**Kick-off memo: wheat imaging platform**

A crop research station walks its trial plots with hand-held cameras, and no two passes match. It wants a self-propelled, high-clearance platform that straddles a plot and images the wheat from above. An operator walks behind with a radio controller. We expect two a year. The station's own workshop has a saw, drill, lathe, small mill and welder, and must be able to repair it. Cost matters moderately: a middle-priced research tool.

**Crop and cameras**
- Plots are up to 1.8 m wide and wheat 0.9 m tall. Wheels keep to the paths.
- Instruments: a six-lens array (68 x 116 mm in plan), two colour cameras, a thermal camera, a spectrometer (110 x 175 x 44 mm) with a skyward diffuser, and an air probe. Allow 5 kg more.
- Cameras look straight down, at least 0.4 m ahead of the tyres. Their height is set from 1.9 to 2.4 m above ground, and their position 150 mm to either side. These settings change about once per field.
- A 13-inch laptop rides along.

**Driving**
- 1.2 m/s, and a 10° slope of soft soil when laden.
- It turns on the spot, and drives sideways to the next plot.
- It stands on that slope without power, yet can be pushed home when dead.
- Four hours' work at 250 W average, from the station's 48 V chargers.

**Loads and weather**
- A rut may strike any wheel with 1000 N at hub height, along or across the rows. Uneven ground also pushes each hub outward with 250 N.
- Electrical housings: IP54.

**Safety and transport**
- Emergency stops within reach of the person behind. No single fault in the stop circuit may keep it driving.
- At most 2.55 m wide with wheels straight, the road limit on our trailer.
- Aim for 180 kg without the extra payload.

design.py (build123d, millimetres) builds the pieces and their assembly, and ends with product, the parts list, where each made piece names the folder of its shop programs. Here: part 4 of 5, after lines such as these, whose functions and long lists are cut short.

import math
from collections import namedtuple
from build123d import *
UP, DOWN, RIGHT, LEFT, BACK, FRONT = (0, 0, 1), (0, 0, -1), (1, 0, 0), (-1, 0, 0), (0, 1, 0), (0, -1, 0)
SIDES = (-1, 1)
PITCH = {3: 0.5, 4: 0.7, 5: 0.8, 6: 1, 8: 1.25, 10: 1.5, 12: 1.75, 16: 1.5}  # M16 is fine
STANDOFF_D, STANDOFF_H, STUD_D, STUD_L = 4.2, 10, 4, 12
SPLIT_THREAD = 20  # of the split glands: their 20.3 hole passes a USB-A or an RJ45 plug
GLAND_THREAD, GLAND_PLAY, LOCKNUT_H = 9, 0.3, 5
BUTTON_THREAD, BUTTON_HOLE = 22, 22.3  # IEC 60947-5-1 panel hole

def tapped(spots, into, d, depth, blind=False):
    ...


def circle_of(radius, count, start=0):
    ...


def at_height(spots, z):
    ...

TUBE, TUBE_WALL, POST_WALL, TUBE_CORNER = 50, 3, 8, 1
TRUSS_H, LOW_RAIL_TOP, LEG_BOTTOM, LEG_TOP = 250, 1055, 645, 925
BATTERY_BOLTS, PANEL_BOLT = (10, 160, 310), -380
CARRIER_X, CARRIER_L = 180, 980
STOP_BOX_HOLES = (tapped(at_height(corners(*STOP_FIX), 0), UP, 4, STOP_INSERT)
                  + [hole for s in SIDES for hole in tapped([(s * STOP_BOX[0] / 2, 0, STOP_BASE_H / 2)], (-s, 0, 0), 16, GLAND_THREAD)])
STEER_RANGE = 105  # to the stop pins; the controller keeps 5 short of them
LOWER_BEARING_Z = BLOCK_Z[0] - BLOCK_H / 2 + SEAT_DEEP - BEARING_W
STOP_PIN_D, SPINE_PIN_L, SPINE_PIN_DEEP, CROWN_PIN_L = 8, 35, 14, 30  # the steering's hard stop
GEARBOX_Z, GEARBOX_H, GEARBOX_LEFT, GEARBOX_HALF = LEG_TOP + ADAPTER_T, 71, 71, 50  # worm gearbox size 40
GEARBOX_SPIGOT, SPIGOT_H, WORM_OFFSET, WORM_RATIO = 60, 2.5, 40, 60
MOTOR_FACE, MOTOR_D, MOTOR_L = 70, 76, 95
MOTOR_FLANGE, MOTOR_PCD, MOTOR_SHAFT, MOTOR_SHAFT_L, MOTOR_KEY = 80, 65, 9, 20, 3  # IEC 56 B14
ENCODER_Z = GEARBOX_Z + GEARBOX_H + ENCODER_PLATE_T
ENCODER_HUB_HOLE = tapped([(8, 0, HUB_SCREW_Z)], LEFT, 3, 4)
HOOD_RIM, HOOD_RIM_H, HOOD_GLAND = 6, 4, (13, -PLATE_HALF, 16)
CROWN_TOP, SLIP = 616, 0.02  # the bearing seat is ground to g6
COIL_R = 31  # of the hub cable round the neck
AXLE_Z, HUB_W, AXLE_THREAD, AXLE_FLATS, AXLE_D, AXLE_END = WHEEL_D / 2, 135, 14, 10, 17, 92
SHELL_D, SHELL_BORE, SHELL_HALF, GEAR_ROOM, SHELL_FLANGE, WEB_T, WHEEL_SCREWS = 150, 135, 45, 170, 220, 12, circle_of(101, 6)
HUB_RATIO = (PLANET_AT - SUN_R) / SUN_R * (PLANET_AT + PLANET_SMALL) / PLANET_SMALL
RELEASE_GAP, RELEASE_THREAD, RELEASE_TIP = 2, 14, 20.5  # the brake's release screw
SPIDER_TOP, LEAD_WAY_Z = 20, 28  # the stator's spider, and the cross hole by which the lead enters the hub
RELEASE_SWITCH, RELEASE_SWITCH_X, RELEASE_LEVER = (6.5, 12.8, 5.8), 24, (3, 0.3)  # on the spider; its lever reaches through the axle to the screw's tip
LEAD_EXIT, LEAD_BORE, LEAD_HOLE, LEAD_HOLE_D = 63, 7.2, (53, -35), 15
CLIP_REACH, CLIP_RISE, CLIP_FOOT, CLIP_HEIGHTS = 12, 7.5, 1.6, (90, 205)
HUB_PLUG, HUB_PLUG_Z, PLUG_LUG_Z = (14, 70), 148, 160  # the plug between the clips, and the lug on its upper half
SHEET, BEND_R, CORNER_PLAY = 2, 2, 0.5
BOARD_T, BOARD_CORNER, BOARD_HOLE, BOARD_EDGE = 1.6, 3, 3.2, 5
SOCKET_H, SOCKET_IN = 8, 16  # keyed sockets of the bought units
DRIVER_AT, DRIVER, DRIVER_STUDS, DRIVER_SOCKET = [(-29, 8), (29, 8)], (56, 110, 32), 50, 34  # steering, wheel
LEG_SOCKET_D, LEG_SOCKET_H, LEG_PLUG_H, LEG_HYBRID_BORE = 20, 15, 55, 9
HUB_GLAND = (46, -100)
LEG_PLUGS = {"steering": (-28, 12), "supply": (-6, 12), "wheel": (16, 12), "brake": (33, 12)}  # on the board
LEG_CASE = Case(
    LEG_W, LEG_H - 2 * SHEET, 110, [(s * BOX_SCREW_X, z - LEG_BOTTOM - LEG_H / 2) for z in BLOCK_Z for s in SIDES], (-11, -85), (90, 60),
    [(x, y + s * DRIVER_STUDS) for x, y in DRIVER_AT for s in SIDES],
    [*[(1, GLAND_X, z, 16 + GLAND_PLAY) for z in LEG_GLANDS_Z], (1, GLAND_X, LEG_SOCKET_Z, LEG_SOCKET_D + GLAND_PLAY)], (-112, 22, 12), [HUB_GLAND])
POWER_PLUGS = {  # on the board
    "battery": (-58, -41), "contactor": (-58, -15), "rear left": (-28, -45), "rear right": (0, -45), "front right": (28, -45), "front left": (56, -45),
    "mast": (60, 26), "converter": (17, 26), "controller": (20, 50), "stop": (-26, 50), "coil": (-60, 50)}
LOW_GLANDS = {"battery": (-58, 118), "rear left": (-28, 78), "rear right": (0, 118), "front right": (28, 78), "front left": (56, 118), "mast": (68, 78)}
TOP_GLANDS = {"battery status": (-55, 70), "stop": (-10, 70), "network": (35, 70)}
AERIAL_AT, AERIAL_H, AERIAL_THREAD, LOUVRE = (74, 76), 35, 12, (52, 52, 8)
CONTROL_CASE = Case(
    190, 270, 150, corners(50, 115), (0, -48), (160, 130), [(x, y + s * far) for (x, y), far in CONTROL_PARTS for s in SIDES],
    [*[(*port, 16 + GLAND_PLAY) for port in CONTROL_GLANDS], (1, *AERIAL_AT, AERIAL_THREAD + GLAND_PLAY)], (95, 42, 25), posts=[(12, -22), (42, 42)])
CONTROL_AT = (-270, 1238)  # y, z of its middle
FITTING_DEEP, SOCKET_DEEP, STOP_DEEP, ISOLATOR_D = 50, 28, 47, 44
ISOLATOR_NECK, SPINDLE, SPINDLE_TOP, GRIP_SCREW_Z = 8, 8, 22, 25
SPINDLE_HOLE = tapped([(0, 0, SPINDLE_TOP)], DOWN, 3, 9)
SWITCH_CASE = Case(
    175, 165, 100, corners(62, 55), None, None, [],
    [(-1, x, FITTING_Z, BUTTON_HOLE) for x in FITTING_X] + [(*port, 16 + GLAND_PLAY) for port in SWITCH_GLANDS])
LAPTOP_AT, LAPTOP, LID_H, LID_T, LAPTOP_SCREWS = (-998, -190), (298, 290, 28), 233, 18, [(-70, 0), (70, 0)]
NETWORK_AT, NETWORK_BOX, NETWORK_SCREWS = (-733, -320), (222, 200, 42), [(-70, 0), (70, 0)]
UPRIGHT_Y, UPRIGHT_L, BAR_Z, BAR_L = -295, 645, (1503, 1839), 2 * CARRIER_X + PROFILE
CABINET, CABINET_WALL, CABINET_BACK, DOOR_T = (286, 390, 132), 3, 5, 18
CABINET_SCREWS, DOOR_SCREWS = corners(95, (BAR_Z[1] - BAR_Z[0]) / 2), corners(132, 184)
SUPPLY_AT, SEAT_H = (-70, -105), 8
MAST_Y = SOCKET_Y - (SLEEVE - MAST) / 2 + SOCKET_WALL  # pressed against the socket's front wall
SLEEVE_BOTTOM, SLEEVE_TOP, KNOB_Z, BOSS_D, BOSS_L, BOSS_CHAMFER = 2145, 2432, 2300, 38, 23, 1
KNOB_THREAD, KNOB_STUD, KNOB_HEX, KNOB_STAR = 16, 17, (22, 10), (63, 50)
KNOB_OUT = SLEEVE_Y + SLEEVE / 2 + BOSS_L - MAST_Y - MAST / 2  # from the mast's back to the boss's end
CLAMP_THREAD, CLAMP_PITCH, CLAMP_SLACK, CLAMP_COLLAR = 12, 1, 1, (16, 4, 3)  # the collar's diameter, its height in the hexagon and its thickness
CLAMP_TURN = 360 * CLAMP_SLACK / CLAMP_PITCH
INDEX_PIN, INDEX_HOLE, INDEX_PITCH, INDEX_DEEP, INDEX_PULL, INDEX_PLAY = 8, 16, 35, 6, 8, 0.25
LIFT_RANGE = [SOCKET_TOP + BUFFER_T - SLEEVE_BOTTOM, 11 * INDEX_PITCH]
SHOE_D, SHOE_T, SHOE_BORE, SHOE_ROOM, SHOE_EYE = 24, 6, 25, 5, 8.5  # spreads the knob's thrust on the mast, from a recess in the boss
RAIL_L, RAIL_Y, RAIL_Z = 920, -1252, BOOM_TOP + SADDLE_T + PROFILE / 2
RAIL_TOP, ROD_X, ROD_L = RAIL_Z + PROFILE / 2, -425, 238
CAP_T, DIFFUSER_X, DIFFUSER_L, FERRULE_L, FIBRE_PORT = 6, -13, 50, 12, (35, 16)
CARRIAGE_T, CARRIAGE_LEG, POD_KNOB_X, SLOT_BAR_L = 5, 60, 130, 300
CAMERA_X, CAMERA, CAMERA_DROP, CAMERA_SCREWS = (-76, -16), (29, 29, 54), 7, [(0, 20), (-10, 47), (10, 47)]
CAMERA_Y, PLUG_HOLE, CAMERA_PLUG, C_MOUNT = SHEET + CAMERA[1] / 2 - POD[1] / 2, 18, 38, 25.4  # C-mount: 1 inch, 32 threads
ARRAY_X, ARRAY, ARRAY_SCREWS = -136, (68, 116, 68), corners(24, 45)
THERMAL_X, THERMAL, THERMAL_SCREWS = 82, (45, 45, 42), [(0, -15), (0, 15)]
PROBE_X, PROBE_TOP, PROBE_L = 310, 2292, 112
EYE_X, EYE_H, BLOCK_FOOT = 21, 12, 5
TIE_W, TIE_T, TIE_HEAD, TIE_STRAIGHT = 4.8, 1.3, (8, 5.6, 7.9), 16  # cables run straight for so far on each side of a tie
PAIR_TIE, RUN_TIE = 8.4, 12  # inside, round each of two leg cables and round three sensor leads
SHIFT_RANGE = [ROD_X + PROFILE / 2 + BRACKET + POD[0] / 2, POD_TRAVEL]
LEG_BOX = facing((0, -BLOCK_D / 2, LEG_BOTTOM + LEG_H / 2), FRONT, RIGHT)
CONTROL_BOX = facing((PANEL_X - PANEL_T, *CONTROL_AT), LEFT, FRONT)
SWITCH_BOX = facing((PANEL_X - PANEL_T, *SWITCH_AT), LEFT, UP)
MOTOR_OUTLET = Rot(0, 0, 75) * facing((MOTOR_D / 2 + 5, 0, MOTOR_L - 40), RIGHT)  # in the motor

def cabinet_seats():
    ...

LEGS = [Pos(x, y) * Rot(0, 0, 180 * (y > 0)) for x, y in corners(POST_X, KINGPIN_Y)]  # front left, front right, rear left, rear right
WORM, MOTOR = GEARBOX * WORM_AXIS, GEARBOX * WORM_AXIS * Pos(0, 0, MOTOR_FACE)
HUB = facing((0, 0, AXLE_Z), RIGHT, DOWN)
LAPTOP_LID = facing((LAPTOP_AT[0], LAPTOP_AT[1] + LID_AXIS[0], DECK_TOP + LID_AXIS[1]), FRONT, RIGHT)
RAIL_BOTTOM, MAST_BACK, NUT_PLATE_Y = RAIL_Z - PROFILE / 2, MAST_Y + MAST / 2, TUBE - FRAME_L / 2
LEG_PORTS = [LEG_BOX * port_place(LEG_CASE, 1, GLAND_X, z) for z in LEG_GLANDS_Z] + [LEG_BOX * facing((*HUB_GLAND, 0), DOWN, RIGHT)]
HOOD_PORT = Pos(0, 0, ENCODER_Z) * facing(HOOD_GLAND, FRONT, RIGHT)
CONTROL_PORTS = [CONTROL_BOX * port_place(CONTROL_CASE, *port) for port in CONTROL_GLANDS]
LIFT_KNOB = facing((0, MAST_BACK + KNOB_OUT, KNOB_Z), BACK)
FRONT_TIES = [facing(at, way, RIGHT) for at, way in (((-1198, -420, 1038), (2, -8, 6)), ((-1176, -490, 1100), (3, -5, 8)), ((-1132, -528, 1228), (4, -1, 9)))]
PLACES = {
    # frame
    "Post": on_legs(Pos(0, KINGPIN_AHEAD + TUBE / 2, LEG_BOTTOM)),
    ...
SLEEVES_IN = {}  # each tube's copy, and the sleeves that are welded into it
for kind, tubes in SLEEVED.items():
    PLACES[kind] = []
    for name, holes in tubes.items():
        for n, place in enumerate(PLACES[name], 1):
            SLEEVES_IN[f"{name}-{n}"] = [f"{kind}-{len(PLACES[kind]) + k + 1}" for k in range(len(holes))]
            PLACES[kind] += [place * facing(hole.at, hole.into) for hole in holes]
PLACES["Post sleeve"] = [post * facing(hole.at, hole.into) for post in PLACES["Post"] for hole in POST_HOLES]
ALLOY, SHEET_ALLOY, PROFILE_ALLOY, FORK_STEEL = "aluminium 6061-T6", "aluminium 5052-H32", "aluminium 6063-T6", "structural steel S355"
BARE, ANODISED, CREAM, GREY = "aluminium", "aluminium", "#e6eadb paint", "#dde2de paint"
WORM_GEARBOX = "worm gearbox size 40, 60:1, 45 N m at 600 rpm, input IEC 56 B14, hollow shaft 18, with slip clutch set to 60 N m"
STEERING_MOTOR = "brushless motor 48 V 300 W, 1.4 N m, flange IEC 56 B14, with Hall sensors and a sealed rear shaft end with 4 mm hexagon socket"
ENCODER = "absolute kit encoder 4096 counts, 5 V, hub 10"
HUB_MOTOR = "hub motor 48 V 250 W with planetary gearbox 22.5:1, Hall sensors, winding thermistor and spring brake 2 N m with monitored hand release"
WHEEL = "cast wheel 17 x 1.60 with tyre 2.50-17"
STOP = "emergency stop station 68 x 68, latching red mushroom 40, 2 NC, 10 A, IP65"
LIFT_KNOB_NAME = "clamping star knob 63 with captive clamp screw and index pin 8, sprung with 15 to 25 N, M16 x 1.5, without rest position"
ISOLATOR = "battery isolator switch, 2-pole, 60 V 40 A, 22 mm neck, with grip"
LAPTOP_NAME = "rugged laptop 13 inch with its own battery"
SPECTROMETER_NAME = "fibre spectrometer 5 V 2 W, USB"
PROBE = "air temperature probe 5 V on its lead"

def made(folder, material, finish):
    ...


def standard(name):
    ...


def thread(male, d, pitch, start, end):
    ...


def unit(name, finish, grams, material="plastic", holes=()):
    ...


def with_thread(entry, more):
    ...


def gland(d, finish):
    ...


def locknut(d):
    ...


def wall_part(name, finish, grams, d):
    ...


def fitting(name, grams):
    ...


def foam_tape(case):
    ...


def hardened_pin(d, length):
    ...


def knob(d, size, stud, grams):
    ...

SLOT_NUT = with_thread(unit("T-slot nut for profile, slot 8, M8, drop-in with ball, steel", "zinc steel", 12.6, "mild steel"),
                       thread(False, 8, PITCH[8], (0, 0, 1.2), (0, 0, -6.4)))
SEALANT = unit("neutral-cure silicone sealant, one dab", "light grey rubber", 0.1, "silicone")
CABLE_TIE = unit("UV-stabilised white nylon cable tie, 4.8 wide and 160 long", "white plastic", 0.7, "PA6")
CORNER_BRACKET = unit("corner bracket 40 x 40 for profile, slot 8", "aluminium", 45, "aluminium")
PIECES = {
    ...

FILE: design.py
    "Key": unit("parallel key DIN6885 A 6 x 6 x 50, steel C45", "steel", 14, "steel C45"),
    "Gearbox adapter": made("gearbox_adapter", ALLOY, BARE),
    "Gearbox case": unit(WORM_GEARBOX, "#8f98a3 paint", 1400, "aluminium",
                         tapped([(x - WORM_OFFSET, -MOTOR_FACE, y + GEARBOX_H / 2) for x, y in circle_of(MOTOR_PCD / 2, 4, 45)], BACK, 5, 8)),
    "Worm wheel": unit(WORM_GEARBOX, "bronze", 350, "bronze"),
    "Slip clutch": unit(WORM_GEARBOX, "steel", 520, "steel"),
    "Worm": unit(WORM_GEARBOX, "steel", 220, "hardened steel"),
    "Encoder plate": made("encoder_plate", ALLOY, BARE),
    "Gearbox screw": standard("ISO4762 M6x95"),
    "Steering motor case": unit(STEERING_MOTOR, "black paint", 480, "aluminium"),
    "Steering stator": unit(STEERING_MOTOR, "copper", 1000, "copper"),
    "Steering rotor": unit(STEERING_MOTOR, "steel", 540, "steel"),
    "Motor screw": standard("ISO4762 M5x100"),
    "Encoder": unit(ENCODER, "black plastic", 45),
    "Encoder disc": unit(ENCODER, "aluminium", 9, "aluminium", ENCODER_HUB_HOLE),
    "Encoder set screw": standard("ISO4026 M3x3"),
    "Encoder screw": standard("ISO4762 M3x8"),
    "Encoder hood": made("encoder_hood", "PA12", "white plastic"),
    "Hood cord": unit("EPDM sponge cord 3, bonded to a ring of 318", "black foam", 1.2, "foam"),
    "Hood gland": gland(12, "light grey plastic"),
    "Hood gland nut": locknut(12),
    "Hood washer": standard("NYLON M4"),
    "Hood screw": standard("ISO4762 M4x35"),
    # fork and wheel
    "Fork crown": made("fork_crown", FORK_STEEL, "black paint"),
    "Crown stop pin": hardened_pin(STOP_PIN_D, CROWN_PIN_L),
    "Lead bush": unit("slit cable bush for a 15 mm hole and a 7 mm cable, EPDM", "black rubber", 2, "rubber EPDM"),
    "Fork arm": made("fork_arm", FORK_STEEL, "black paint"),
    "Fork screw": standard("ISO4762 M8x25"),
    "Hub axle": unit(HUB_MOTOR, "blackened steel", 740, "steel")
        | {"threads": [*(thread(True, AXLE_THREAD, 1.5, (0, 0, s * HUB_W / 2), (0, 0, s * AXLE_END)) for s in SIDES),
                       thread(False, 5, PITCH[5], (0, 0, -AXLE_END), (0, 0, RELEASE_THREAD - AXLE_END))]},
    "Hub planet": unit(HUB_MOTOR, "#e8e0c8 plastic", 65, "PA6"),  # a nylon wheel on a steel pinion, drawn as one
    "Hub stator": unit(HUB_MOTOR, "steel", 650, "steel"),
    "Hub winding": unit(HUB_MOTOR, "copper", 480, "copper"),
    "Hub Hall board": unit(HUB_MOTOR, "green plastic", 10, "FR4"),
    "Hub brake": unit(HUB_MOTOR, "zinc steel", 450, "steel"),
    "Brake release screw": with_thread(unit(HUB_MOTOR, "red paint", 14, "steel"), thread(True, 5, PITCH[5], (0, 0, 0), (0, 0, -RELEASE_THREAD))),
    "Release switch": unit(HUB_MOTOR, "black plastic", 1),
    "Hub rotor": unit(HUB_MOTOR, "steel", 780, "steel"),
    "Hub ring gear": unit(HUB_MOTOR, "steel", 320, "steel"),
    "Hub shell": unit(HUB_MOTOR, "black paint", 1450, "aluminium", tapped(at_height(WHEEL_SCREWS, -WEB_T / 2), DOWN, 6, 10)),
    "Hub cover": unit(HUB_MOTOR, "aluminium", 240, "aluminium"),
    "Hub bearing": unit(HUB_MOTOR, "steel", 40, "bearing steel"),
    "Rim": unit(WHEEL, "dark grey paint", 2300, "aluminium"),
    "Tyre": unit(WHEEL, "#2e2622 rubber", 2600, "rubber"),
    "Wheel screw": standard("ISO4762 M6x20"),
    "Axle nut": unit("serrated flange nut M14 x 1.5, DIN 6923", "zinc steel", 32, "steel")
        | {"threads": [thread(False, AXLE_THREAD, 1.5, (0, 0, 0), (0, 0, 14))]},
    "Fork clip": unit("one-screw cable clamp 7 mm, nylon", "black plastic", 2, "PA6"),
    "Clip screw": standard("ISO7380 M5x8"),
    "Hub plug": unit("keyed in-line plug and socket of the hub's lead, with fixing lug, 12 poles, 3 of them 20 A, IP66", "black plastic", 18),
    # leg boxes
    "Leg case": made("leg_case", SHEET_ALLOY, CREAM),
    "Leg side": made("leg_side", SHEET_ALLOY, CREAM),
    "Leg lip nut": standard("STANDOFF M4x4"),
    "Leg sealant": SEALANT,
    "Leg stud": standard("STUD M4x12"),
    "Leg standoff": standard("STANDOFF M3x10"),
    "Leg case screw": standard("ISO7380 M5x12"),
    "Motor driver": unit("brushless motor driver 48 V 15 A, CAN, inputs for enable, Hall sensors, encoder and thermistor, brake output", "black paint", 260, "aluminium"),
    "Driver nut": standard("ISO10511 M4"),
    "Leg board": made("leg_board", "FR4", "green plastic"),
    "Leg board screw": standard("ISO7380 M3x6"),
    "Leg gland": gland(16, "black plastic"),
    "Leg gland nut": locknut(16),
    "Leg socket": with_thread(wall_part("keyed panel socket M20 x 1.5, 6 poles, 2 of them 25 A, IP67", "black plastic", 16, LEG_SOCKET_D),
                              thread(True, LEG_SOCKET_D, 1.5, (0, 0, LEG_SOCKET_H), (0, 0, 3))),
    "Leg socket nut": locknut(LEG_SOCKET_D),
    "Leg plug": with_thread(unit("keyed cable plug with coupling nut, 6 poles, 2 of them 25 A, IP67", "black plastic", 24, "PA6"),
                            thread(False, LEG_SOCKET_D, 1.5, (0, 0, 5), (0, 0, LEG_SOCKET_H))),
    "Leg vent": wall_part("screw-in breather vent M12 x 1.5 with membrane, IP67", "black plastic", 3, LEG_CASE.vent[2]),
    "Leg vent nut": locknut(LEG_CASE.vent[2]),
    "Leg cover": made("leg_cover", SHEET_ALLOY, CREAM),
    "Leg gasket": foam_tape(LEG_CASE),
    "Leg cover screw": standard("ISO7380 M4x6"),
    "Face plate": made("face_plate", SHEET_ALLOY, "#dfe7fa paint"),
    # side cabinets and battery
    "Panel": made("panel", SHEET_ALLOY, BARE),
    "Panel nut": standard("CLINCH M5"),
    "Panel shim": unit("slotted shim 35 x 35 x 3, slot 9, aluminium", "aluminium", 8, "aluminium"),
    "Hanger bolt": standard("ISO4017 M8x90"),
    "Hanger washer": standard("ISO7089 M8"),
    "Hanger nut": standard("ISO7040 M8"),
    "Battery": unit("lithium battery pack 48 V 25 Ah, 60 A, with protection board and thermistor", "black plastic", 5900,
                    holes=tapped([(0, y, 0) for y in BATTERY_BOLTS], DOWN, 8, 15)),
    "Battery bolt": standard("ISO4017 M8x65"),
    "Panel bolt": standard("ISO4017 M8x65"),
    "Panel lock nut": standard("ISO7040 M8"),
    "Control case": made("control_case", SHEET_ALLOY, GREY),
    "Switch case": made("switch_case", SHEET_ALLOY, GREY),
    "Control side": made("control_side", SHEET_ALLOY, GREY),
    "Switch side": made("switch_side", SHEET_ALLOY, GREY),
    "Case screw": standard("ISO7380 M5x8"),
    "Control lip nut": standard("STANDOFF M4x4"),
    "Switch lip nut": standard("STANDOFF M4x4"),
    "Control sealant": SEALANT,
    "Switch sealant": SEALANT,
    "Control stud": standard("STUD M4x12"),
    "Control standoff": standard("STANDOFF M3x10"),
    "Contactor": unit("DC contactor 48 V 80 A, coil 48 V 4 W with diode", "black plastic", 380),
    "Vehicle controller": unit("vehicle controller 12 V 3 W, CAN, with radio receiver, aerial socket, two watchdog relays, two low-side outputs and three 60 V inputs",
                               "dark grey plastic", 240),
    "Control converter": unit("DC converter 48 V to 12 V 60 W, short-circuit-proof", "aluminium", 150, "aluminium"),
    "Control nut": standard("ISO10511 M4"),
    "Power board": made("power_board", "FR4", "green plastic"),
    "Power board screw": standard("ISO7380 M3x6"),
    "Control gland": gland(16, "black plastic"),
    "Control gland nut": locknut(16),
    "Control vent": wall_part("louvred breather vent 52 x 52, M25 x 1.5, with membrane, IP66", "#8e949c plastic", 22, CONTROL_CASE.vent[2]),
    "Control vent nut": locknut(CONTROL_CASE.vent[2]),
    "Aerial": wall_part("stub aerial 2.4 GHz, M12 x 1.5 through-hole mount, IP67, on its coaxial lead", "black plastic", 15, AERIAL_THREAD),
    "Aerial nut": locknut(AERIAL_THREAD),
    "Switch gland": gland(16, "black plastic"),
    "Switch gland nut": locknut(16),
    "Isolator": with_thread(unit(ISOLATOR, "black plastic", 110, holes=SPINDLE_HOLE),
                            thread(True, BUTTON_THREAD, 1.5, (0, 0, ISOLATOR_NECK), (0, 0, -SHEET))),
    "Isolator nut": locknut(BUTTON_THREAD) | {"finish": "black plastic"},
    "Isolator grip": unit(ISOLATOR, "black plastic", 10),
    "Grip screw": standard("ISO7380 M3x10"),
    "Fuse holder": fitting("panel fuse holder with 10 x 38 time-delay fuse, 30 A 125 V DC", 45),
    "Charge socket": fitting("charging socket 2-pole 30 A with cap, 22 mm panel mount", 30),
    "Fitting nut": locknut(BUTTON_THREAD),
    "Control cover": made("control_cover", SHEET_ALLOY, GREY),
    "Switch cover": made("switch_cover", SHEET_ALLOY, GREY),
    "Control gasket": foam_tape(CONTROL_CASE),
    "Switch gasket": foam_tape(SWITCH_CASE),
    "Control cover screw": standard("ISO7380 M4x6"),
    "Switch cover screw": standard("ISO7380 M4x6"),
    # stop stations
    "Stop box": unit(STOP, "grey plastic", 71, holes=STOP_BOX_HOLES),
    "Stop box lid": unit(STOP, "yellow plastic", 40),
    "Stop button": unit(STOP, "black plastic", 42),
    "Stop button head": unit(STOP, "red plastic", 14),
    "Stop gland": gland(16, "black plastic"),
    "Stop blank": wall_part("blank plug M16 x 1.5, nylon, IP68", "black plastic", 3, 16),
    "Stop box screw": standard("ISO4762 M4x60"),
    # deck
    "Batten": made("batten", ALLOY, "black paint"),
    "Deck": made("deck", "plywood", "#4a302c paint"),
    "Deck bolt": standard("ISO10642 M8x90"),
    "Deck nut": standard("ISO7040 M8"),
    "Batten washer": unit("large washer ISO7093 M6, 18 x 1.6, zinc steel", "zinc steel", 2.8, "mild steel"),
    "Batten screw": standard("ISO7380 M6x30"),
    "Laptop base": unit(LAPTOP_NAME, "black plastic", 2700, holes=tapped(at_height(LAPTOP_SCREWS, 0), UP, 5, 10)),
    "Laptop lid": unit(LAPTOP_NAME, "#e2e3de paint", 950, "aluminium"),
    "Laptop aerial cover": unit(LAPTOP_NAME, "black plastic", 50),
    "Network box": unit("outdoor network switch 12 V 8 W, 5 ports, M12 power socket", "white plastic", 850, holes=tapped(at_height(NETWORK_SCREWS, 0), UP, 5, 10)),
    "Deck screw": standard("ISO7380 M5x25"),
    "Network plug": unit("RJ45 plug with boot, on its patch cable", "yellow plastic", 5),
    "Remote control": unit("hand-held radio controller with two sticks, stop key and its own cells", "black plastic", 380),
    # mast cabinet
    "Carrier": made("carrier", PROFILE_ALLOY, ANODISED),
    "Carrier washer": standard("ISO7089 M8"),
    "Carrier bolt": standard("ISO4017 M8x110"),
    "Carrier nut": standard("ISO7040 M8"),
    "Upright": made("upright", PROFILE_ALLOY, ANODISED),
    "Upright screw": standard("ISO7380 M8x60"),
    "Stand bracket": CORNER_BRACKET,
    "Stand slot nut": SLOT_NUT,
    "Stand screw": standard("ISO7380 M8x16"),
    "Cabinet bar": made("cabinet_bar", PROFILE_ALLOY, ANODISED),
    "Bar slot nut": SLOT_NUT,
    "Bar screw": standard("ISO7380 M8x50"),
    "Cabinet": unit("polyester cabinet 390 x 286 x 150 with brass inserts, IP66", "#e4e4de plastic", 2400, "polyester",
                    tapped(at_height(cabinet_seats(), CABINET_BACK + SEAT_H), DOWN, 4, 9) + tapped(at_height(DOOR_SCREWS, CABINET[2]), DOWN, 5, 12)),
    "Cabinet slot nut": SLOT_NUT,
    "Cabinet seal": unit("bonded seal M8, 8.7 x 14 x 1, nitrile", "zinc steel", 0.5, "mild steel"),
    "Cabinet screw": standard("ISO7380 M8x16"),
    "Camera computer": unit("fanless camera computer 12 V 25 W with trigger output and isolated CAN port", "black paint", 1500, "aluminium"),
    "Sensor converter": unit("isolated DC converter 48 V to 12 V 75 W", "aluminium", 170, "aluminium"),
    "Module screw": standard("ISO4762 M4x10"),
    "Cabinet gland": wall_part("split cable gland M20 x 1.5 for leads with plugs, nylon, IP66, with a slit insert for its cables", "light grey plastic", 12, SPLIT_THREAD),
    "Cabinet gland nut": locknut(SPLIT_THREAD) | {"bought": "split locknut M20 x 1.5, nylon"},
    "Inlet gland": gland(25, "black plastic"),
    "Inlet gland nut": locknut(25),
    "Cabinet door": unit("door of the polyester cabinet, with gasket", "#e4e4de plastic", 750, "polyester"),
    "Door screw": standard("ISO4762 M5x20"),
    # mast and boom
    "Mast socket": made("mast_socket", ALLOY, BARE),
    "Socket foot": made("socket_foot", ALLOY, BARE),
    "Nut plate": made("nut_plate", ALLOY, BARE),
    "Mast buffer": made("mast_buffer", "rubber EPDM", "light grey rubber"),
    "Mast": made("mast", ALLOY, ANODISED),
    "Pressure screw": standard("ISO4017 M10x90"),
    "Pressure nut": standard("ISO4032 M10"),
    "Mast stop screw": standard("ISO4762 M4x6"),
    "Sleeve": made("sleeve", ALLOY, BARE),
    "Slide pad": made("slide_pad", "PTFE", "white plastic"),
    "Knob boss": made("knob_boss", ALLOY, BARE),
    "Lift shoe": made("lift_shoe", ALLOY, BARE),
    "Lift knob bush": unit(LIFT_KNOB_NAME, "blackened steel", 32, "steel")
        | {"threads": [thread(True, KNOB_THREAD, PITCH[KNOB_THREAD], (0, 0, 0), (0, 0, -KNOB_STUD)),
                       thread(False, CLAMP_THREAD, CLAMP_PITCH, (0, 0, -KNOB_STUD), (0, 0, CLAMP_COLLAR[1] - 2 * CLAMP_SLACK))]},
    "Lift knob body": with_thread(unit(LIFT_KNOB_NAME, "blackened steel", 18, "steel"),
                                  thread(True, CLAMP_THREAD, CLAMP_PITCH, (0, 0, CLAMP_COLLAR[1]), (0, 0, SHOE_T - KNOB_OUT))),
    "Lift knob": unit(LIFT_KNOB_NAME, "black plastic", 85, "hardened steel"),
    "Boom": made("boom", ALLOY, BARE),
    "Gusset": made("gusset", ALLOY, BARE),
    "Saddle": made("saddle", ALLOY, BARE),
    "Tray": made("tray", ALLOY, BARE),
    "Spectrometer": unit(SPECTROMETER_NAME, "#14161f paint", 680, "aluminium"),
    "Spectrometer front": unit(SPECTROMETER_NAME, "aluminium", 40, "aluminium"),
    "Strap": made("strap", SHEET_ALLOY, BARE),
    "Strap pad": unit("self-adhesive rubber strip 100 x 30 x 3, EPDM", "black rubber", 10, "rubber EPDM"),
    "Strap screw": standard("ISO7380 M4x6"),
    "Cross rail": made("cross_rail", PROFILE_ALLOY, ANODISED),
    "Under slot nut": SLOT_NUT,
    "Saddle washer": standard("ISO7089 M8"),
    "Saddle screw": standard("ISO7380 M8x20"),
    "Block screw": standard("ISO7380 M8x16"),
    "Cable block": unit("cable tie block for profile, slot 8", "black plastic", 10),
    "Sensor rod": made("sensor_rod", PROFILE_ALLOY, ANODISED),
    "Rod screw": standard("ISO7380 M8x60"),
    "Rod bracket": CORNER_BRACKET,
    "Rod slot nut": SLOT_NUT,
    "Rod bracket screw": standard("ISO7380 M8x16"),
    "Rod cap": made("rod_cap", ALLOY, BARE),
    "Rod cap screw": standard("ISO7380 M8x20"),
    "Diffuser": unit("cosine diffuser with fibre ferrule, M6", "dark grey paint", 20, "stainless steel")
        | {"threads": [thread(True, 6, PITCH[6], (0, 0, 0), (0, 0, -FERRULE_L))]},
    "Stop slot nut": SLOT_NUT,
    "Pod stop screw": standard("ISO4762 M8x10"),
    "Probe": unit(PROBE, "black plastic", 60),
    "Probe tip": unit(PROBE, "steel", 40, "stainless steel"),
    # pod
    "Carriage": made("carriage", ALLOY, ANODISED),
    "Glide tape": unit("self-adhesive glide tape 76 x 0.5, UHMW-PE, 346 long", "white plastic", 12),
    "Carriage hook": made("carriage_hook", "acetal (POM)", "black plastic"),
    "Hook screw": standard("ISO7380 M4x20"),
    "Pod slot bar": unit("T-slot bar for profile, slot 8, 300 long, 2 x M8, steel", "zinc steel", 205, "mild steel",
                         tapped([(s * POD_KNOB_X, 0, 1.2) for s in SIDES], DOWN, 8, 7.6)),
    "Pod knob": knob(40, 8, 16, 29),
    "Pod housing": made("pod_housing", SHEET_ALLOY, BARE),
    "Pod nut": standard("CLINCH M4"),
    "Pod screw": standard("ISO10642 M4x10"),
    "Colour camera": with_thread(unit("colour camera 2560 x 2048, 5 V 3 W, USB 3, C-mount", "black paint", 70, "aluminium",
                                      tapped([(x, -CAMERA[1] / 2, CAMERA_DROP - drop) for x, drop in CAMERA_SCREWS], BACK, 3, 5)),
                                 thread(False, C_MOUNT, 0.79, (0, 0, -CAMERA[2]), (0, 0, 6 - CAMERA[2]))),
    "Lens": with_thread(unit("lens 16 mm f/1.4, C-mount", "black paint", 140, "aluminium"), thread(True, C_MOUNT, 0.79, (0, 0, 0), (0, 0, 4))),
    "Camera screw": standard("ISO7380 M3x6"),
    "Multispectral array": unit("multispectral camera array, 6 x 1280 x 1024, 12 V 9 W", "black paint", 530, "aluminium",
                                tapped(at_height(ARRAY_SCREWS, 0), DOWN, 4, 8)),
    "Thermal camera": unit("thermal camera 640 x 480, 5 V 2 W, USB", "dark grey paint", 270, "aluminium",
                           tapped(at_height(THERMAL_SCREWS, 0), DOWN, 4, 8)),
    "Sensor screw": standard("ISO7380 M4x8"),
    "Lead coupler": unit("in-line coupler of the trigger lead, keyed", "orange plastic", 8),
    "Leg cable tie": CABLE_TIE,
    "Sensor cable tie": CABLE_TIE,
}


# ================================================================ bodies, joins and the order of assembly
CORNERS = ("front left", "front right", "rear left", "rear right")


def copies(*names, leg=None):
    """The copies of these pieces: all, or those of one leg."""
    found = []
    for name in names:
        every = [f"{name}-{n + 1}" for n in range(len(PLACES[name]))]
        share = len(every) // len(LEGS)
        found += every if leg is None else every[leg * share:(leg + 1) * share]
    return found


def place_of(copy):
    name, _, number = copy.rpartition("-")
    return PLACES[name][int(number) - 1]


def point(place, at=(0, 0, 0)):
    return [round(v, 3) for v in (place * Pos(*at)).position]


def pointing(place, way=UP):
    return [round(v, 6) + 0.0 for v in (place * Pos(*way)).position - place.position]


def put(what, way=None, travel=0):
    step = {"put": [what] if isinstance(what, str) else what}
    return [step | {"from": list(way), "travel": travel} if way else step]


def along_axis(what, travel, way=UP):
    """Screws, nuts and glands come along their own axes: one step for each direction."""
    steps = {}
    for copy in what:
        steps.setdefault(tuple(pointing(place_of(copy), way)), []).append(copy)
    return [step for direction, names in steps.items() for step in put(names, direction, travel)]


def poured(what):
    return [{"put": what, "in_place": "poured"}]


def tied_on(what):
    return [{"put": what, "in_place": "tied"}]


def moved(what, *moves):
    """The straight moves, each a way and a length, that take it from its place out into the open."""
    return [{"put": what, "path": [[round(length * v, 3) for v in way] for way, length in moves]}]


def group(name, *steps):
    return [{"group": name, "steps": [step for some in steps for step in some]}]


def tub_steps(name, kind, box, case, *more, own=copies):
    """The tub is welded first; then its clinch parts are pressed in, and its reliefs sealed."""
    clinched = [f"{kind} {part}" for part in ("stud", "standoff") if f"{kind} {part}" in PLACES]
    return (group(f"{name} tub", put(own(f"{kind} case")), along_axis(own(f"{kind} side"), 20, DOWN))
            + group(f"{name} case", put(f"@{name} tub"), into_tub(own(f"{kind} lip nut"), box, case, way=DOWN), along_axis(own(*clinched), 15, DOWN),
                    poured(own(f"{kind} sealant")), *more))


def into_tub(nuts, box, case, clear=GLAND_THREAD, way=UP):
    """Each nut comes in through the middle of the tub's opening, and goes across to its place."""
    middle = Vector(point(box, (0, 0, case.d / 2)))
    return [step for nut in nuts for start in [Vector(point(place_of(nut), Vector(way) * clear))]
            for step in moved([nut], (pointing(place_of(nut), way), clear), (middle - start, 1), (pointing(box), case.d))]


def leg_steps(k):
    """One leg is built on the bench, from its own sub-assemblies."""
    def own(*names):
        return copies(*names, leg=k)

    def way(direction):
        return pointing(LEGS[k], direction)

    corner, (lower, upper) = CORNERS[k], zip(own("Bearing block"), own("Bearing outer ring"), own("Bearing inner ring"))
    return (
        group(f"{corner} fork", put(own("Fork crown")), put(own("Fork arm"), DOWN, 20), put(own("Crown stop pin", "Lead bush"), UP, 35),
              moved(own("Fork clip", "Hub plug"), (way(LEFT), 5), (way(FRONT), 80)), moved(own("Clip screw"), (way(LEFT), 25), (way(FRONT), 80)))
        + group(f"{corner} wheel", put(own(*HUB_FIXED, "Hub rotor", *HUB_TURNING)), put(own("Rim", "Tyre"), way(RIGHT), 140), along_axis(own("Wheel screw"), 100))
        + tub_steps(corner, "Leg", LEGS[k] * LEG_BOX, LEG_CASE, along_axis(own("Leg gland", "Leg socket", "Leg vent"), 12),
                    into_tub(own("Leg gland nut", "Leg socket nut", "Leg vent nut"), LEGS[k] * LEG_BOX, LEG_CASE), own=own)
        + group(f"{corner} cover", put(own("Leg cover")), along_axis(own("Face plate"), 10), along_axis(own("Leg gasket"), 20, DOWN))
        + group(f"{corner} hood", put(own("Encoder hood")), put(own("Hood cord"), DOWN, 10), along_axis(own("Hood gland"), 12), along_axis(own("Hood gland nut"), 10))
        + group(
            f"{corner} leg",
            put(own("Spine")), along_axis(own("Block dowel", "Leg dowel"), 20), put(own("Spine stop pin"), DOWN, 20),
            put(own("Bearing block"), way(FRONT), 20), along_axis(own("Spine screw"), 30),
            put(list(lower[1:]), DOWN, 100), put(own("Shaft seal"), DOWN, 80), moved(own("Rain seal"), (UP, 20), (way(FRONT), 90)),
            put(own("Bearing spacer"), UP, 200), put(list(upper[1:]), UP, 40),
            put(own("Kingpin"), DOWN, 420), put(own("Shim"), UP, 125), put(own("Circlip"), UP, 125), along_axis(own("Key"), 70),
            put(own("Gearbox adapter"), UP, 125), put(own("Gearbox case", "Worm wheel", "Slip clutch", "Worm"), UP, 110), put(own("Encoder plate"), UP, 40),
            along_axis(own("Gearbox screw"), 110), put(own("Steering motor case", "Steering stator", "Steering rotor"), way(FRONT), 40),
            along_axis(own("Motor screw"), 110), put(own("Encoder", "Encoder disc"), UP, 30), along_axis(own("Encoder screw", "Encoder set screw"), 30),
            put(f"@{corner} hood", UP, 30), along_axis(own("Hood washer"), 10), along_axis(own("Hood screw"), 50),
            put(own("Side plate")[0], way(LEFT), 20), put(own("Side plate")[1], way(RIGHT), 20), along_axis(own("Side screw"), 20),
            put(f"@{corner} case", way(FRONT), 160), along_axis(own("Leg case screw"), 130),
            along_axis(own("Motor driver", "Leg board"), 120), along_axis(own("Driver nut", "Leg board screw"), 120),
            put(f"@{corner} cover", way(FRONT), 20), along_axis(own("Leg cover screw"), 12),
            put(f"@{corner} fork", DOWN, 25), along_axis(own("Fork screw"), 40), put(f"@{corner} wheel", DOWN, 320), along_axis(own("Axle nut"), 25))
        + put(f"@{corner} leg", way(FRONT), 40) + along_axis(own("Post washer"), 10) + along_axis(own("Post bolt"), 75) + along_axis(own("Leg plug"), 20))


def weldments():
    """The tubes of both side frames and both trusses: low rail, two uprights, top rail."""
    found = {}
    for n, (side, end) in enumerate(zip(("Left", "Right"), ("Front", "Rear")), 1):
        found[f"{side.lower()} frame"] = (f"{side} low rail-1", f"Post-{n}", f"Post-{n + 2}", f"{side} top rail-1")
        found[f"{end.lower()} truss"] = (f"Truss low rail-{n}", f"Truss end-{2 * n - 1}", f"Truss end-{2 * n}", f"{end} top rail-1")
    return found


def frame_steps():
    steps = []
    for name, (low, first, second, top) in weldments().items():
        ways = (FRONT, BACK) if "frame" in name else (LEFT, RIGHT)
        socket = put("Mast socket-1", FRONT, 20) + put("Socket foot-1", DOWN, 20) + put("Nut plate-1", BACK, 20) if name == "front truss" else []
        for tube in (low, first, second, top):
            steps += group(tube, put(tube), along_axis(SLEEVES_IN[tube], TUBE + 5, DOWN)) if tube in SLEEVES_IN else []
        low, first, second, top = ("@" * (tube in SLEEVES_IN) + tube for tube in (low, first, second, top))
        steps += group(name, put(low), put(first, ways[0], 60), put(second, ways[1], 60), put(top, UP, 60), socket)
        if "frame" in name:
            pressed = [sleeve for post in (first, second) for sleeve in copies("Post sleeve", leg=copies("Post").index(post))]
            steps += group(f"sleeved {name}", put(f"@{name}"), along_axis(pressed, TUBE + 5, DOWN))
    return (steps + put("@sleeved left frame") + put(["@front truss"], RIGHT, 20) + put(["@rear truss"], RIGHT, 20) + put("@sleeved right frame", RIGHT, 20)
            + along_axis(copies("Truss washer"), 10) + along_axis(copies("Truss bolt"), 130)
            + along_axis(copies("Truss nut washer"), 25) + along_axis(copies("Truss nut"), 25))


def side_cabinet_steps():
    return (
        group("panel", put("Panel-1"), along_axis(copies("Panel nut"), 5))
        + tub_steps("control", "Control", CONTROL_BOX, CONTROL_CASE) + tub_steps("switch", "Switch", SWITCH_BOX, SWITCH_CASE)
        + put("@panel", RIGHT, 60) + put(copies("Panel shim"), LEFT, 60)
        + along_axis(copies("Hanger bolt"), 95) + along_axis(copies("Hanger washer"), 45) + along_axis(copies("Hanger nut"), 45)
        + deck_steps() + put("Battery-1", DOWN, 20) + along_axis(copies("Battery bolt", "Panel bolt"), 70) + along_axis(copies("Panel lock nut"), 20)
        + put("@control case", LEFT, 60) + put("@switch case", LEFT, 60) + along_axis(copies("Case screw"), 170)
        + along_axis(copies("Control gland", "Switch gland", "Control vent", "Aerial"), 12)
        + into_tub(copies("Control gland nut", "Control vent nut", "Aerial nut"), CONTROL_BOX, CONTROL_CASE) + into_tub(copies("Switch gland nut"), SWITCH_BOX, SWITCH_CASE)
        + along_axis(copies("Contactor", "Vehicle controller", "Control converter", "Power board"), 160) + along_axis(copies("Control nut", "Power board screw"), 160)
        + moved(copies("Isolator"), (BACK, 40), (LEFT, 110)) + along_axis(copies("Isolator nut"), 25) + along_axis(copies("Isolator grip"), 20)
        + along_axis(copies("Grip screw"), 15) + along_axis(copies("Fuse holder", "Charge socket"), 55) + into_tub(copies("Fitting nut"), SWITCH_BOX, SWITCH_CASE, FITTING_DEEP)
        + group("control cover", put("Control cover-1"), put(copies("Control gasket"), RIGHT, 20))
        + group("switch cover", put("Switch cover-1"), put(copies("Switch gasket"), RIGHT, 20))
        + put("@control cover", LEFT, 20) + put("@switch cover", LEFT, 20) + along_axis(copies("Control cover screw", "Switch cover screw"), 12)
        + put(copies("Stop box", "Stop box lid", "Stop button", "Stop button head"), BACK, 20) + along_axis(copies("Stop box screw"), 65)
        + along_axis(copies("Stop gland", "Stop blank"), 12))


def deck_steps():
    return (put(copies("Batten"), UP, 20) + along_axis(copies("Deck bolt"), 100)
            + moved(copies("Deck nut")[:2], (DOWN, 20), (LEFT, 60)) + moved(copies("Deck nut")[2:], (DOWN, 30), (FRONT, 60))
            + put("Deck-1", UP, 20) + along_axis(copies("Batten washer"), 10) + along_axis(copies("Batten screw"), 35)
            + put(copies("Laptop base", "Laptop lid", "Laptop aerial cover"), UP, 20) + put(copies("Network box", "Remote control"), UP, 20)
            + along_axis(copies("Deck screw", "Network plug"), 30))

def mast_cabinet_steps():
    steps = []
    for n in (1, 2):
        steps += group(f"carrier {n}", put(f"Carrier-{n}"), put(f"Stand slot nut-{2 * n - 1}", FRONT, 200)) + put(f"@carrier {n}", BACK, CARRIER_L + 40)
        nuts = [f"{name}-{m}" for name in ("Bar slot nut", "Cabinet slot nut") for m in (2 * n - 1, 2 * n)]
        steps += group(f"bar {n}", put(f"Cabinet bar-{n}"), along_axis(nuts, 130, LEFT))
    steps += along_axis(copies("Carrier bolt"), 115)
    for name in ("Carrier washer", "Carrier nut"):  # these go in under the top rails
        steps += moved(copies(name)[:2], (UP, 25), (FRONT, 60)) + moved(copies(name)[2:], (UP, 25), (BACK, 60))
    return (
        steps + put(copies("Upright"), UP, 20) + put(["Stand slot nut-2", "Stand slot nut-4"], UP, UPRIGHT_L) + along_axis(copies("Upright screw"), 65)
        + put(copies("Stand bracket"), UP, UPRIGHT_L + 10) + along_axis(copies("Stand screw"), 40)
        + put("@bar 1", BACK, 20) + put("@bar 2", BACK, 20) + along_axis(copies("Bar screw"), 55)
        + put("Cabinet-1", BACK, 20) + along_axis(copies("Cabinet seal"), 150) + along_axis(copies("Cabinet screw"), 150)
        + along_axis(copies("Camera computer", "Sensor converter"), 150)
        + along_axis(copies("Module screw"), 150) + along_axis(copies("Cabinet gland", "Inlet gland"), 12)
        + along_axis(copies("Cabinet gland nut", "Inlet gland nut"), 10) + put("Cabinet door-1", BACK, 20) + along_axis(copies("Door screw"), 30))


def boom_steps():
    return (
        group("boom", put("Sleeve-1"), put("Knob boss-1", BACK, 20), put("Boom-1", FRONT, 20), put(copies("Gusset"), DOWN, 260), put(copies("Saddle", "Tray"), UP, 20),
              moved(copies("Lift shoe"), (FRONT, 15), (UP, 160)),
              *[moved([pad], (pointing(place_of(pad), DOWN), 6), (UP if point(place_of(pad))[2] > KNOB_Z else DOWN, 60)) for pad in copies("Slide pad")])
        + group(
            "rail", put("Cross rail-1"), put(copies("Under slot nut"), RIGHT, 530), put("Rod slot nut-1", LEFT, 110),
            put(copies("Pod slot bar", "Stop slot nut"), RIGHT, 630), put("Sensor rod-1", UP, 20), put("Rod slot nut-2", UP, ROD_L), along_axis(copies("Rod screw"), 65),
            put("Rod bracket-1", UP, ROD_L + 10), along_axis(copies("Rod bracket screw"), 40), put("Rod cap-1", UP, 20),
            along_axis(copies("Rod cap screw", "Diffuser"), 25), along_axis(copies("Pod stop screw"), 15), along_axis(copies("Cable block"), 10),
            along_axis(copies("Block screw"), 25))
        + group(
            "pod", put("Pod housing-1"), along_axis(copies("Pod nut"), 5), put("Carriage-1", BACK, 20), along_axis(copies("Pod screw"), 70),
            put("Glide tape-1", BACK, 70), put("Carriage hook-1", DOWN, 70), along_axis(copies("Hook screw"), 25),
            put(copies("Colour camera"), DOWN, 100), along_axis(copies("Camera screw"), 10), put(copies("Multispectral array", "Thermal camera"), DOWN, 70),
            along_axis(copies("Sensor screw"), 12), put(copies("Lens"), DOWN, 40))
        + put("Mast buffer-1", UP, 20) + put("Mast-1", UP, 400) + along_axis(copies("Pressure nut"), 15) + along_axis(copies("Pressure screw"), 95)
        + put("@boom", UP, 720) + along_axis(copies("Lift knob bush", "Lift knob body", "Lift knob", "Mast stop screw"), 45)
        + put(copies("Spectrometer", "Spectrometer front"), UP, 20) + group("strap", put("Strap-1"), put("Strap pad-1", DOWN, 55)) + put("@strap", UP, 55)
        + along_axis(copies("Strap screw"), 55)
        + put("@rail", UP, 20) + along_axis(copies("Saddle washer"), 10) + along_axis(copies("Saddle screw"), 50)
        + put("@pod", UP, 140) + along_axis(copies("Pod knob"), 20)
        + put(copies("Probe", "Probe tip"), DOWN, 20) + put("Lead coupler-1", DOWN, 20) + tied_on(copies("Leg cable tie", "Sensor cable tie")))


HUB_FIXED = ("Hub axle", "Hub planet", "Hub stator", "Hub winding", "Hub Hall board", "Hub brake", "Brake release screw", "Release switch")
HUB_TURNING = ("Hub shell", "Hub ring gear", "Hub cover", "Hub bearing")
FORK_PIECES = ("Kingpin", "Bearing inner ring", "Bearing spacer", "Shim", "Circlip", "Key", "Worm wheel", "Slip clutch", "Encoder disc", "Encoder set screw",
               "Fork crown", "Crown stop pin", "Lead bush", "Fork arm", "Fork screw", *HUB_FIXED, "Axle nut", "Fork clip", "Clip screw", "Hub plug")
BOOM_PIECES = ("Sleeve", "Slide pad", "Knob boss", "Lift knob bush", "Lift shoe", "Boom", "Gusset", "Saddle", "Tray", "Spectrometer", "Spectrometer front",
               "Strap", "Strap pad", "Strap screw", "Cross rail", "Under slot nut", "Saddle washer", "Saddle screw", "Block screw", "Cable block", "Sensor rod",
               "Rod screw", "Rod bracket", "Rod slot nut", "Rod bracket screw", "Rod cap", "Rod cap screw", "Diffuser", "Stop slot nut", "Pod stop screw")
POD_PIECES = ("Carriage", "Glide tape", "Carriage hook", "Hook screw", "Pod slot bar", "Pod knob", "Pod housing", "Pod nut", "Pod screw",
              "Colour camera", "Lens", "Camera screw", "Multispectral array", "Thermal camera", "Sensor screw", "Lead coupler", "Sensor cable tie")


def bodies():
    found = {"frame": copies("Post"), "boom": copies(*BOOM_PIECES), "lift knob": ["Lift knob body-1"], "lift pin": ["Lift knob-1"],
             "pod": copies(*POD_PIECES), "probe": copies("Probe", "Probe tip"), "laptop lid": copies("Laptop lid", "Laptop aerial cover")}
    for k, corner in enumerate(CORNERS):
        found[f"{corner} fork"] = copies(*FORK_PIECES, leg=k)
        found[f"{corner} worm"] = copies("Worm", "Steering rotor", leg=k)
        found[f"{corner} wheel"] = copies(*HUB_TURNING, "Rim", "Tyre", "Wheel screw", leg=k)
        found[f"{corner} rotor"] = copies("Hub rotor", leg=k)
    return found


def joins():
    """All welds are TIG fillets or butt seams. Every metal thread without a lock nut, but for those that a hand turns, gets medium threadlocker.

    Through the sleeves M10 is tightened to 22 N m and M8 to 10; the mast's pressure screws to 3, then locked by their nuts.
    The deck's M6 screws get 2 N m: 1.7 kN on a large washer, or 7.5 MPa on the plywood.
    """
    def each(firsts, second, how):
        return [[first, second, how] for first in firsts]

    found = [join for tube, sleeves in SLEEVES_IN.items() for join in each(sleeves, tube, "weld")]
    for low, first, second, top in weldments().values():
        found += each([first, second], low, "weld") + each([first, second], top, "weld")
    for rail in ("Front top rail-1", "Truss low rail-1"):
        found += each(["Mast socket-1", "Nut plate-1"], rail, "weld")
    found += each(["Socket foot-1"], "Mast socket-1", "weld") + each(copies("Knob boss", "Boom", "Gusset"), "Sleeve-1", "weld")
    found += each(copies("Gusset", "Saddle", "Tray"), "Boom-1", "weld")
    for k in range(len(LEGS)):
        n, blocks = k + 1, copies("Bearing block", leg=k)
        found += each(copies("Fork arm", leg=k), f"Fork crown-{n}", "weld")
        found += each(copies("Crown stop pin", "Lead bush", leg=k), f"Fork crown-{n}", "press") + each(copies("Post sleeve", leg=k), f"Post-{n}", "press")
        found += each(copies("Block dowel", "Leg dowel", "Spine stop pin", leg=k), f"Spine-{n}", "press")
        found += each(copies("Leg side", leg=k), f"Leg case-{n}", "weld")
        found += [[outer, block, "press"] for outer, block in zip(copies("Bearing outer ring", leg=k), blocks)]
        found += each(copies("Shaft seal", "Rain seal", leg=k), blocks[0], "press") + each(copies("Leg sealant", leg=k), f"Leg case-{n}", "glue")
        found += [[f"Face plate-{n}", f"Leg cover-{n}", "glue"]]  # by adhesive transfer tape, drawn without thickness
        found += [[f"Hood cord-{n}", f"Encoder hood-{n}", "glue"]]
        found += each(copies("Leg lip nut", "Leg stud", "Leg standoff", leg=k), f"Leg case-{n}", "press") + each(copies("Leg gasket", leg=k), f"Leg cover-{n}", "glue")
    found += each(copies("Control side"), "Control case-1", "weld") + each(copies("Switch side"), "Switch case-1", "weld")
    found += each(copies("Control lip nut", "Control stud", "Control standoff"), "Control case-1", "press") + each(copies("Switch lip nut"), "Switch case-1", "press")
    found += each(copies("Panel nut"), "Panel-1", "press") + each(copies("Pod nut"), "Pod housing-1", "press")
    found += each(copies("Control gasket"), "Control cover-1", "glue") + each(copies("Switch gasket"), "Switch cover-1", "glue")
    found += each(copies("Control sealant"), "Control case-1", "glue") + each(copies("Switch sealant"), "Switch case-1", "glue")
    found += [["Mast buffer-1", "Mast socket-1", "glue"]]
    found += [["Strap pad-1", "Strap-1", "glue"], ["Glide tape-1", "Carriage-1", "glue"]] + each(copies("Slide pad"), "Sleeve-1", "press")
    return found + [["Remote control-1", "Deck-1", "rests"]]


def joints():
    found = [
        {"name": "lift", "type": "slide", "on": "frame", "moves": "boom", "at": [0, MAST_Y, KNOB_Z], "axis": UP, "range": LIFT_RANGE,
         "after": {"lift clamp": 180, "lift pin": INDEX_PULL}, "holds_by": ["Lift knob-1", "Mast-1"]},
        {"name": "lift clamp", "type": "screw", "on": "boom", "moves": "lift knob", "at": [0, MAST_BACK, KNOB_Z], "axis": BACK, "pitch": CLAMP_PITCH,
         "range": [0, CLAMP_TURN]},
        {"name": "lift pin", "type": "slide", "on": "lift knob", "moves": "lift pin", "at": point(LIFT_KNOB), "axis": BACK, "range": [0, INDEX_PULL]},
        {"name": "pod shift", "type": "slide", "on": "boom", "moves": "pod", "at": [0, RAIL_Y, RAIL_TOP], "axis": RIGHT, "range": SHIFT_RANGE,
         "holds_by": ["Pod slot bar-1", "Cross rail-1"]},
        {"name": "probe swing", "type": "ball", "on": "boom", "moves": "probe", "at": [PROBE_X, RAIL_Y, RAIL_BOTTOM - EYE_H], "axis": UP, "range": [-10, 10], "slack": True},
        {"name": "laptop lid", "type": "hinge", "on": "frame", "moves": "laptop lid", "at": point(LAPTOP_LID), "axis": LEFT, "range": [0, 90],
         "holds_by": ["Laptop base-1", "Laptop lid-1"]},
    ]
    for leg, corner in zip(LEGS, CORNERS):
        found += [
            {"name": f"{corner} steering", "type": "hinge", "on": "frame", "moves": f"{corner} fork", "at": point(leg, (0, 0, LOWER_BEARING_Z)), "axis": UP,
             "range": [-STEER_RANGE, STEER_RANGE]},
            {"name": f"{corner} worm", "type": "hinge", "on": "frame", "moves": f"{corner} worm", "at": point(leg * WORM), "axis": pointing(leg * WORM)},
            {"name": f"{corner} wheel", "type": "hinge", "on": f"{corner} fork", "moves": f"{corner} wheel", "at": point(leg * HUB), "axis": RIGHT},
            {"name": f"{corner} rotor", "type": "hinge", "on": f"{corner} fork", "moves": f"{corner} rotor", "at": point(leg * HUB), "axis": RIGHT},
        ]
    return found


def couples():
    return [couple for n, corner in enumerate(CORNERS, 1) for couple in (
        {"follows": f"{corner} worm", "drive": f"{corner} steering", "ratio": WORM_RATIO, "between": [f"Worm-{n}", f"Worm wheel-{n}"], "unit": True},
        {"follows": f"{corner} rotor", "drive": f"{corner} wheel", "ratio": -HUB_RATIO, "between": [f"Hub rotor-{n}", f"Hub shell-{n}"], "unit": True})]


def drives():
    """Steering: 1.4 N m x 60 x 0.55. The legs are unsprung, so on uneven soil one diagonal carries all, and its heavier wheel 1130 N.
    Turning that wheel on the spot asks 0.7 x 1130 N x 0.05 m = 40 N m; at 60, or 1700 N, the clutch slips and spares the worm wheel.
    The absolute encoder sits on the kingpin, so it needs no homing run, and keeps the angle through a slip.

    Wheel: 2.2 N m x 22.5 x 0.9; 245 degrees a second are 1.2 m/s, and 920 rpm at the rotor. The laden 210 kg on a 10 degree slope of soft soil (0.12)
    ask a steady 600 N, or 42 N m a wheel, and 49 at 0.5 m/s2. The drivers give the peak up to 0.8 m/s, and cut back on the winding's thermistor.
    Brake: 2 N m x 22.5, nearly twice what that slope asks. It stops the platform at 0.31 g, short of the 0.44 g that would tip it.
    """
    return [drive for n, corner in enumerate(CORNERS, 1) for drive in (
        {"joint": f"{corner} steering", "by": [f"Steering stator-{n}", f"Steering rotor-{n}"], "rated": 45, "peak": 60, "speed": 60},
        {"joint": f"{corner} wheel", "by": [f"Hub stator-{n}", f"Hub rotor-{n}"], "rated": 44, "peak": 70, "speed": 245, "brake": True})]


def stops():
    found = [
        {"joint": "lift", "at": LIFT_RANGE[0], "between": ["Sleeve-1", "Mast buffer-1"]},
        {"joint": "lift", "at": LIFT_RANGE[1], "between": ["Sleeve-1", "Mast stop screw-1"]},
        {"joint": "lift clamp", "at": CLAMP_TURN, "between": ["Lift knob body-1", "Lift knob bush-1"]},
        {"joint": "pod shift", "at": SHIFT_RANGE[0], "between": ["Carriage-1", "Rod bracket-1"]},
        {"joint": "pod shift", "at": SHIFT_RANGE[1], "between": ["Carriage-1", "Pod stop screw-1"]}]
    return found + [{"joint": f"{corner} steering", "at": s * STEER_RANGE, "between": [pin, f"Spine stop pin-{k + 1}"]}
                    for k, corner in enumerate(CORNERS) for s, pin in zip(SIDES, copies("Crown stop pin", leg=k))]


def steered(*angles):
    return {f"{corner} steering": angle for corner, angle in zip(CORNERS, angles)}


# ================================================================ cables
THIN, LEAD, MOTOR_LEAD, HYBRID, MAIN = 4.5, 5, 7, 8, 10  # diameters; an M16 gland grips 4.5 to 10
BLACK, RED, ORANGE, PALE = "black rubber", "red rubber", "orange rubber", "grey rubber"


def rounded(corners):
    """Places and directions along a line whose corners are as round as its straights allow."""
    at = [Vector(corner) for corner in corners]
    ways = [(b - a).normalized() for a, b in zip(at, at[1:])]
    half = [0, *(math.tan(math.radians(a.get_angle(b)) / 2) for a, b in zip(ways, ways[1:])), 0]
    room = [(b - a).length / max(p + q, 1e-9) for a, b, p, q in zip(at, at[1:], half, half[1:])]
    found = [(at[0], ways[0])]
    for k in range(1, len(at) - 1):
        back = min(room[k - 1], room[k]) * half[k]
        found += [(at[k] - ways[k - 1] * back, ways[k - 1]), (at[k] + ways[k] * back, ways[k])]
    found.append((at[-1], ways[-1]))
    return [now for last, now in zip([None, *found], found) if not last or (now[0] - last[0]).length > 0.5]


def cable(d, *stretches, finish=BLACK):
    """Each stretch is a body and the corners of the cable's way on it; between two stretches it hangs free.

    
    A lead that passes a one-piece gland is threaded with its contacts crimped on, and they are then clicked into the plug's housing."""
    through = [[body, [round(v, 1) for v in at], [round(v, 3) for v in way]] for body, corners in stretches for at, way in rounded(corners)]
    return {"d": d, "finish": finish, "through": through}


def on(place, *corners):
    return [point(place, corner) for corner in corners]


def through(gland, outside, inside):
    """The straight way in through a gland."""
    return on(gland, (0, 0, outside), (0, 0, 26), (0, 0, -GLAND_THREAD), (0, 0, -inside))


def in_ties(ties, x=0):
    """The straight way through each tie of a row."""
    return [at for tie in ties for at in on(tie, (x, 0, -TIE_STRAIGHT), (x, 0, 0), (x, 0, TIE_STRAIGHT))]


def plugged(box, at, rise):
    """Straight down onto a socket."""
    return on(box, (at[0], at[1], at[2] + rise), at)


def board_plug(case, at):
    return (case.board_at[0] + at[0], case.board_at[1] + at[1], STANDOFF_H + BOARD_T)


def jumper(d, box, start, end, top, finish=BLACK):
    """An arch from one socket in a case to another."""
    return cable(d, ("frame", on(box, start, (*start[:2], top), (*end[:2], top), end)), finish=finish)


def abreast(corners, k, radius=3.2):
    """The way of the k-th of three cables that are tied together."""
    turn, at, found = math.radians(120 * k), [Vector(corner) for corner in corners], []
    for before, here, after in zip([at[0], *at], at, [*at[1:], at[-1]]):
        way = (after - before).normalized()
        across = (Vector(RIGHT) - way * way.X).normalized()
        found.append(tuple(here + (across * math.cos(turn) + way.cross(across) * math.sin(turn)) * radius))
    return found


def driver_socket(which, end, x):
    return (DRIVER_AT[which][0] + x, DRIVER_AT[which][1] + end * DRIVER_SOCKET, SHEET + DRIVER[2] + SOCKET_H)


def module_socket(at, size, far, end, x=0, seat=SHEET):
    return (at[0] + x, at[1] + end * (far - SOCKET_IN), seat + size[2] + SOCKET_H)


def leg_cables(leg, corner):
    box, (encoder_gland, motor_gland, hub_gland) = leg * LEG_BOX, [leg * port for port in LEG_PORTS]
    plug = {name: board_plug(LEG_CASE, at) for name, at in LEG_PLUGS.items()}
    turns = [(COIL_R * math.sqrt(2) * math.cos(a), COIL_R * math.sqrt(2) * math.sin(a), 683 - 8 * k) for k in range(7) for a in [math.radians(45 + 90 * k)]]
    inside = HUB_W / 2 - CLIP_RISE
    held = (CLIP_HEIGHTS[1] + 10, HUB_PLUG_Z + HUB_PLUG[1] / 2, HUB_PLUG_Z - HUB_PLUG[1] / 2, CLIP_HEIGHTS[0] - 10, 65)
    hub_way = on(box, driver_socket(1, -1, 14), (*driver_socket(1, -1, 14)[:2], 75), (*HUB_GLAND, 75), (*HUB_GLAND, GLAND_THREAD), (*HUB_GLAND, -26))
    fork_way = [(0, COIL_R, turns[4][2] - 4), *turns[5:], (*LEAD_HOLE, turns[-1][2] + 3), (*LEAD_HOLE, CROWN_TOP), (*LEAD_HOLE, 580), (inside, 0, 520),
                *[(inside, 0, AXLE_Z + z) for z in held], (LEAD_EXIT, 0, AXLE_Z + 35), (LEAD_EXIT, 0, AXLE_Z + AXLE_D / 2)]
    return [
        cable(MOTOR_LEAD, ("frame", on(leg * MOTOR * MOTOR_OUTLET, (0, 0, 0), (0, 0, 24)) + through(motor_gland, 104, 32)
                           + on(box, (-19, 85, 74)) + plugged(box, driver_socket(0, 1, 11), 32))),
        cable(THIN, ("frame", on(leg * HOOD_PORT, (0, 0, -26), (0, 0, -GLAND_THREAD), (0, 0, 12), (0, 0, 36))
                     + through(encoder_gland, ENCODER_Z + HOOD_GLAND[2] - LEG_TOP, 25) + on(box, (-41, 90, 30), (-41, 70, 62)) + plugged(box, driver_socket(0, 1, -11), 20))),
        cable(MOTOR_LEAD, ("frame", hub_way + on(leg, (HUB_GLAND[0], COIL_R, turns[0][2]), *turns[1:4], (COIL_R, 0, turns[3][2] - 4))),
              (f"{corner} fork", on(leg, *fork_way))),
        cable(2.5, ("frame", on(box, plug["brake"], (*plug["brake"][:2], 40), (HUB_GLAND[0] - 5, HUB_GLAND[1], 40), (HUB_GLAND[0] - 5, HUB_GLAND[1], GLAND_THREAD))), finish=RED),
        cable(2, (f"{corner} fork", on(leg * HUB, (RELEASE_SWITCH_X - RELEASE_SWITCH[0] / 2, 0, SPIDER_TOP + 4), (16, 0, SPIDER_TOP + 4),
                                       (10, 0, LEAD_WAY_Z), (0, 0, LEAD_WAY_Z))), finish=RED),
        jumper(6, box, plug["steering"], driver_socket(0, -1, -11), 66),
        jumper(6, box, plug["wheel"], driver_socket(1, -1, -14), 66)]


# From the control cabinet's glands to the legs.
LEG_WAYS = {
    "front left": [*in_ties(FRONT_TIES, -PAIR_TIE / 2), (-1045, -530, 1380), (-1005, -425, 1365), (-1005, -425, 1262), (-1020, -545, 1258), (-1040, -610, 1137)],
    "front right": [*in_ties(FRONT_TIES, PAIR_TIE / 2), (-1040, -520, 1364), (-990, -435, 1345), (-915, -430, 1348), (-826, -420, 1295),
                    (-638, -420, 1190), (-564, -400, 1092), (-460, -380, 1062), (-350, -365, 1085), (-300, -375, 1295), (-190, -385, 1295), (280, -385, 1295),
                    (450, -435, 1462), (505, -515, 1462), (633, -520, 1335), (774, -530, 1196), (984, -545, 1120), (1150, -595, 1085)],
    "rear left": [(-1094, -215, 975), (-1094, -90, 1020), (-1094, 330, 1020), (-1088, 410, 1060), (-1088, 410, 1168), (-1175, 415, 1168), (-1180, 560, 1168)],
    "rear right": [(-1085, -255, 965), (-1085, -90, 1030), (-1085, 475, 1030), (-1085, 475, 1160), (-1040, 510, 1190), (-980, 505, 1225), (960, 505, 1225),
                   (1060, 580, 1150)]}
LEG_DROPS = {"front left": (1030, 1040), "front right": (1025, 1030), "rear left": (990, 1168), "rear right": (975, 1080)}  # heights where each turns
MAST_WAY = [(-1085, -400, 965), (-1085, -430, 1100), (-1070, -432, 1392), (-836, -436, 1398), (-721, -432, 1280), (-650, -425, 1242), (-452, -300, 1230),
            (-338, -240, 1272), (-179, -220, 1325)]


def control_gland(name):
    return CONTROL_PORTS[[*LOW_GLANDS, *TOP_GLANDS].index(name)]


def from_power_board(name, below):
    """From a plug on the power board out through its gland, down to that height."""
    plug = board_plug(CONTROL_CASE, POWER_PLUGS[name])
    outside = CONTROL_AT[1] - CONTROL_CASE.h / 2 - below
    return on(CONTROL_BOX, plug, (*plug[:2], LOW_GLANDS[name][1])) + through(control_gland(name), outside, 0)[2::-1]
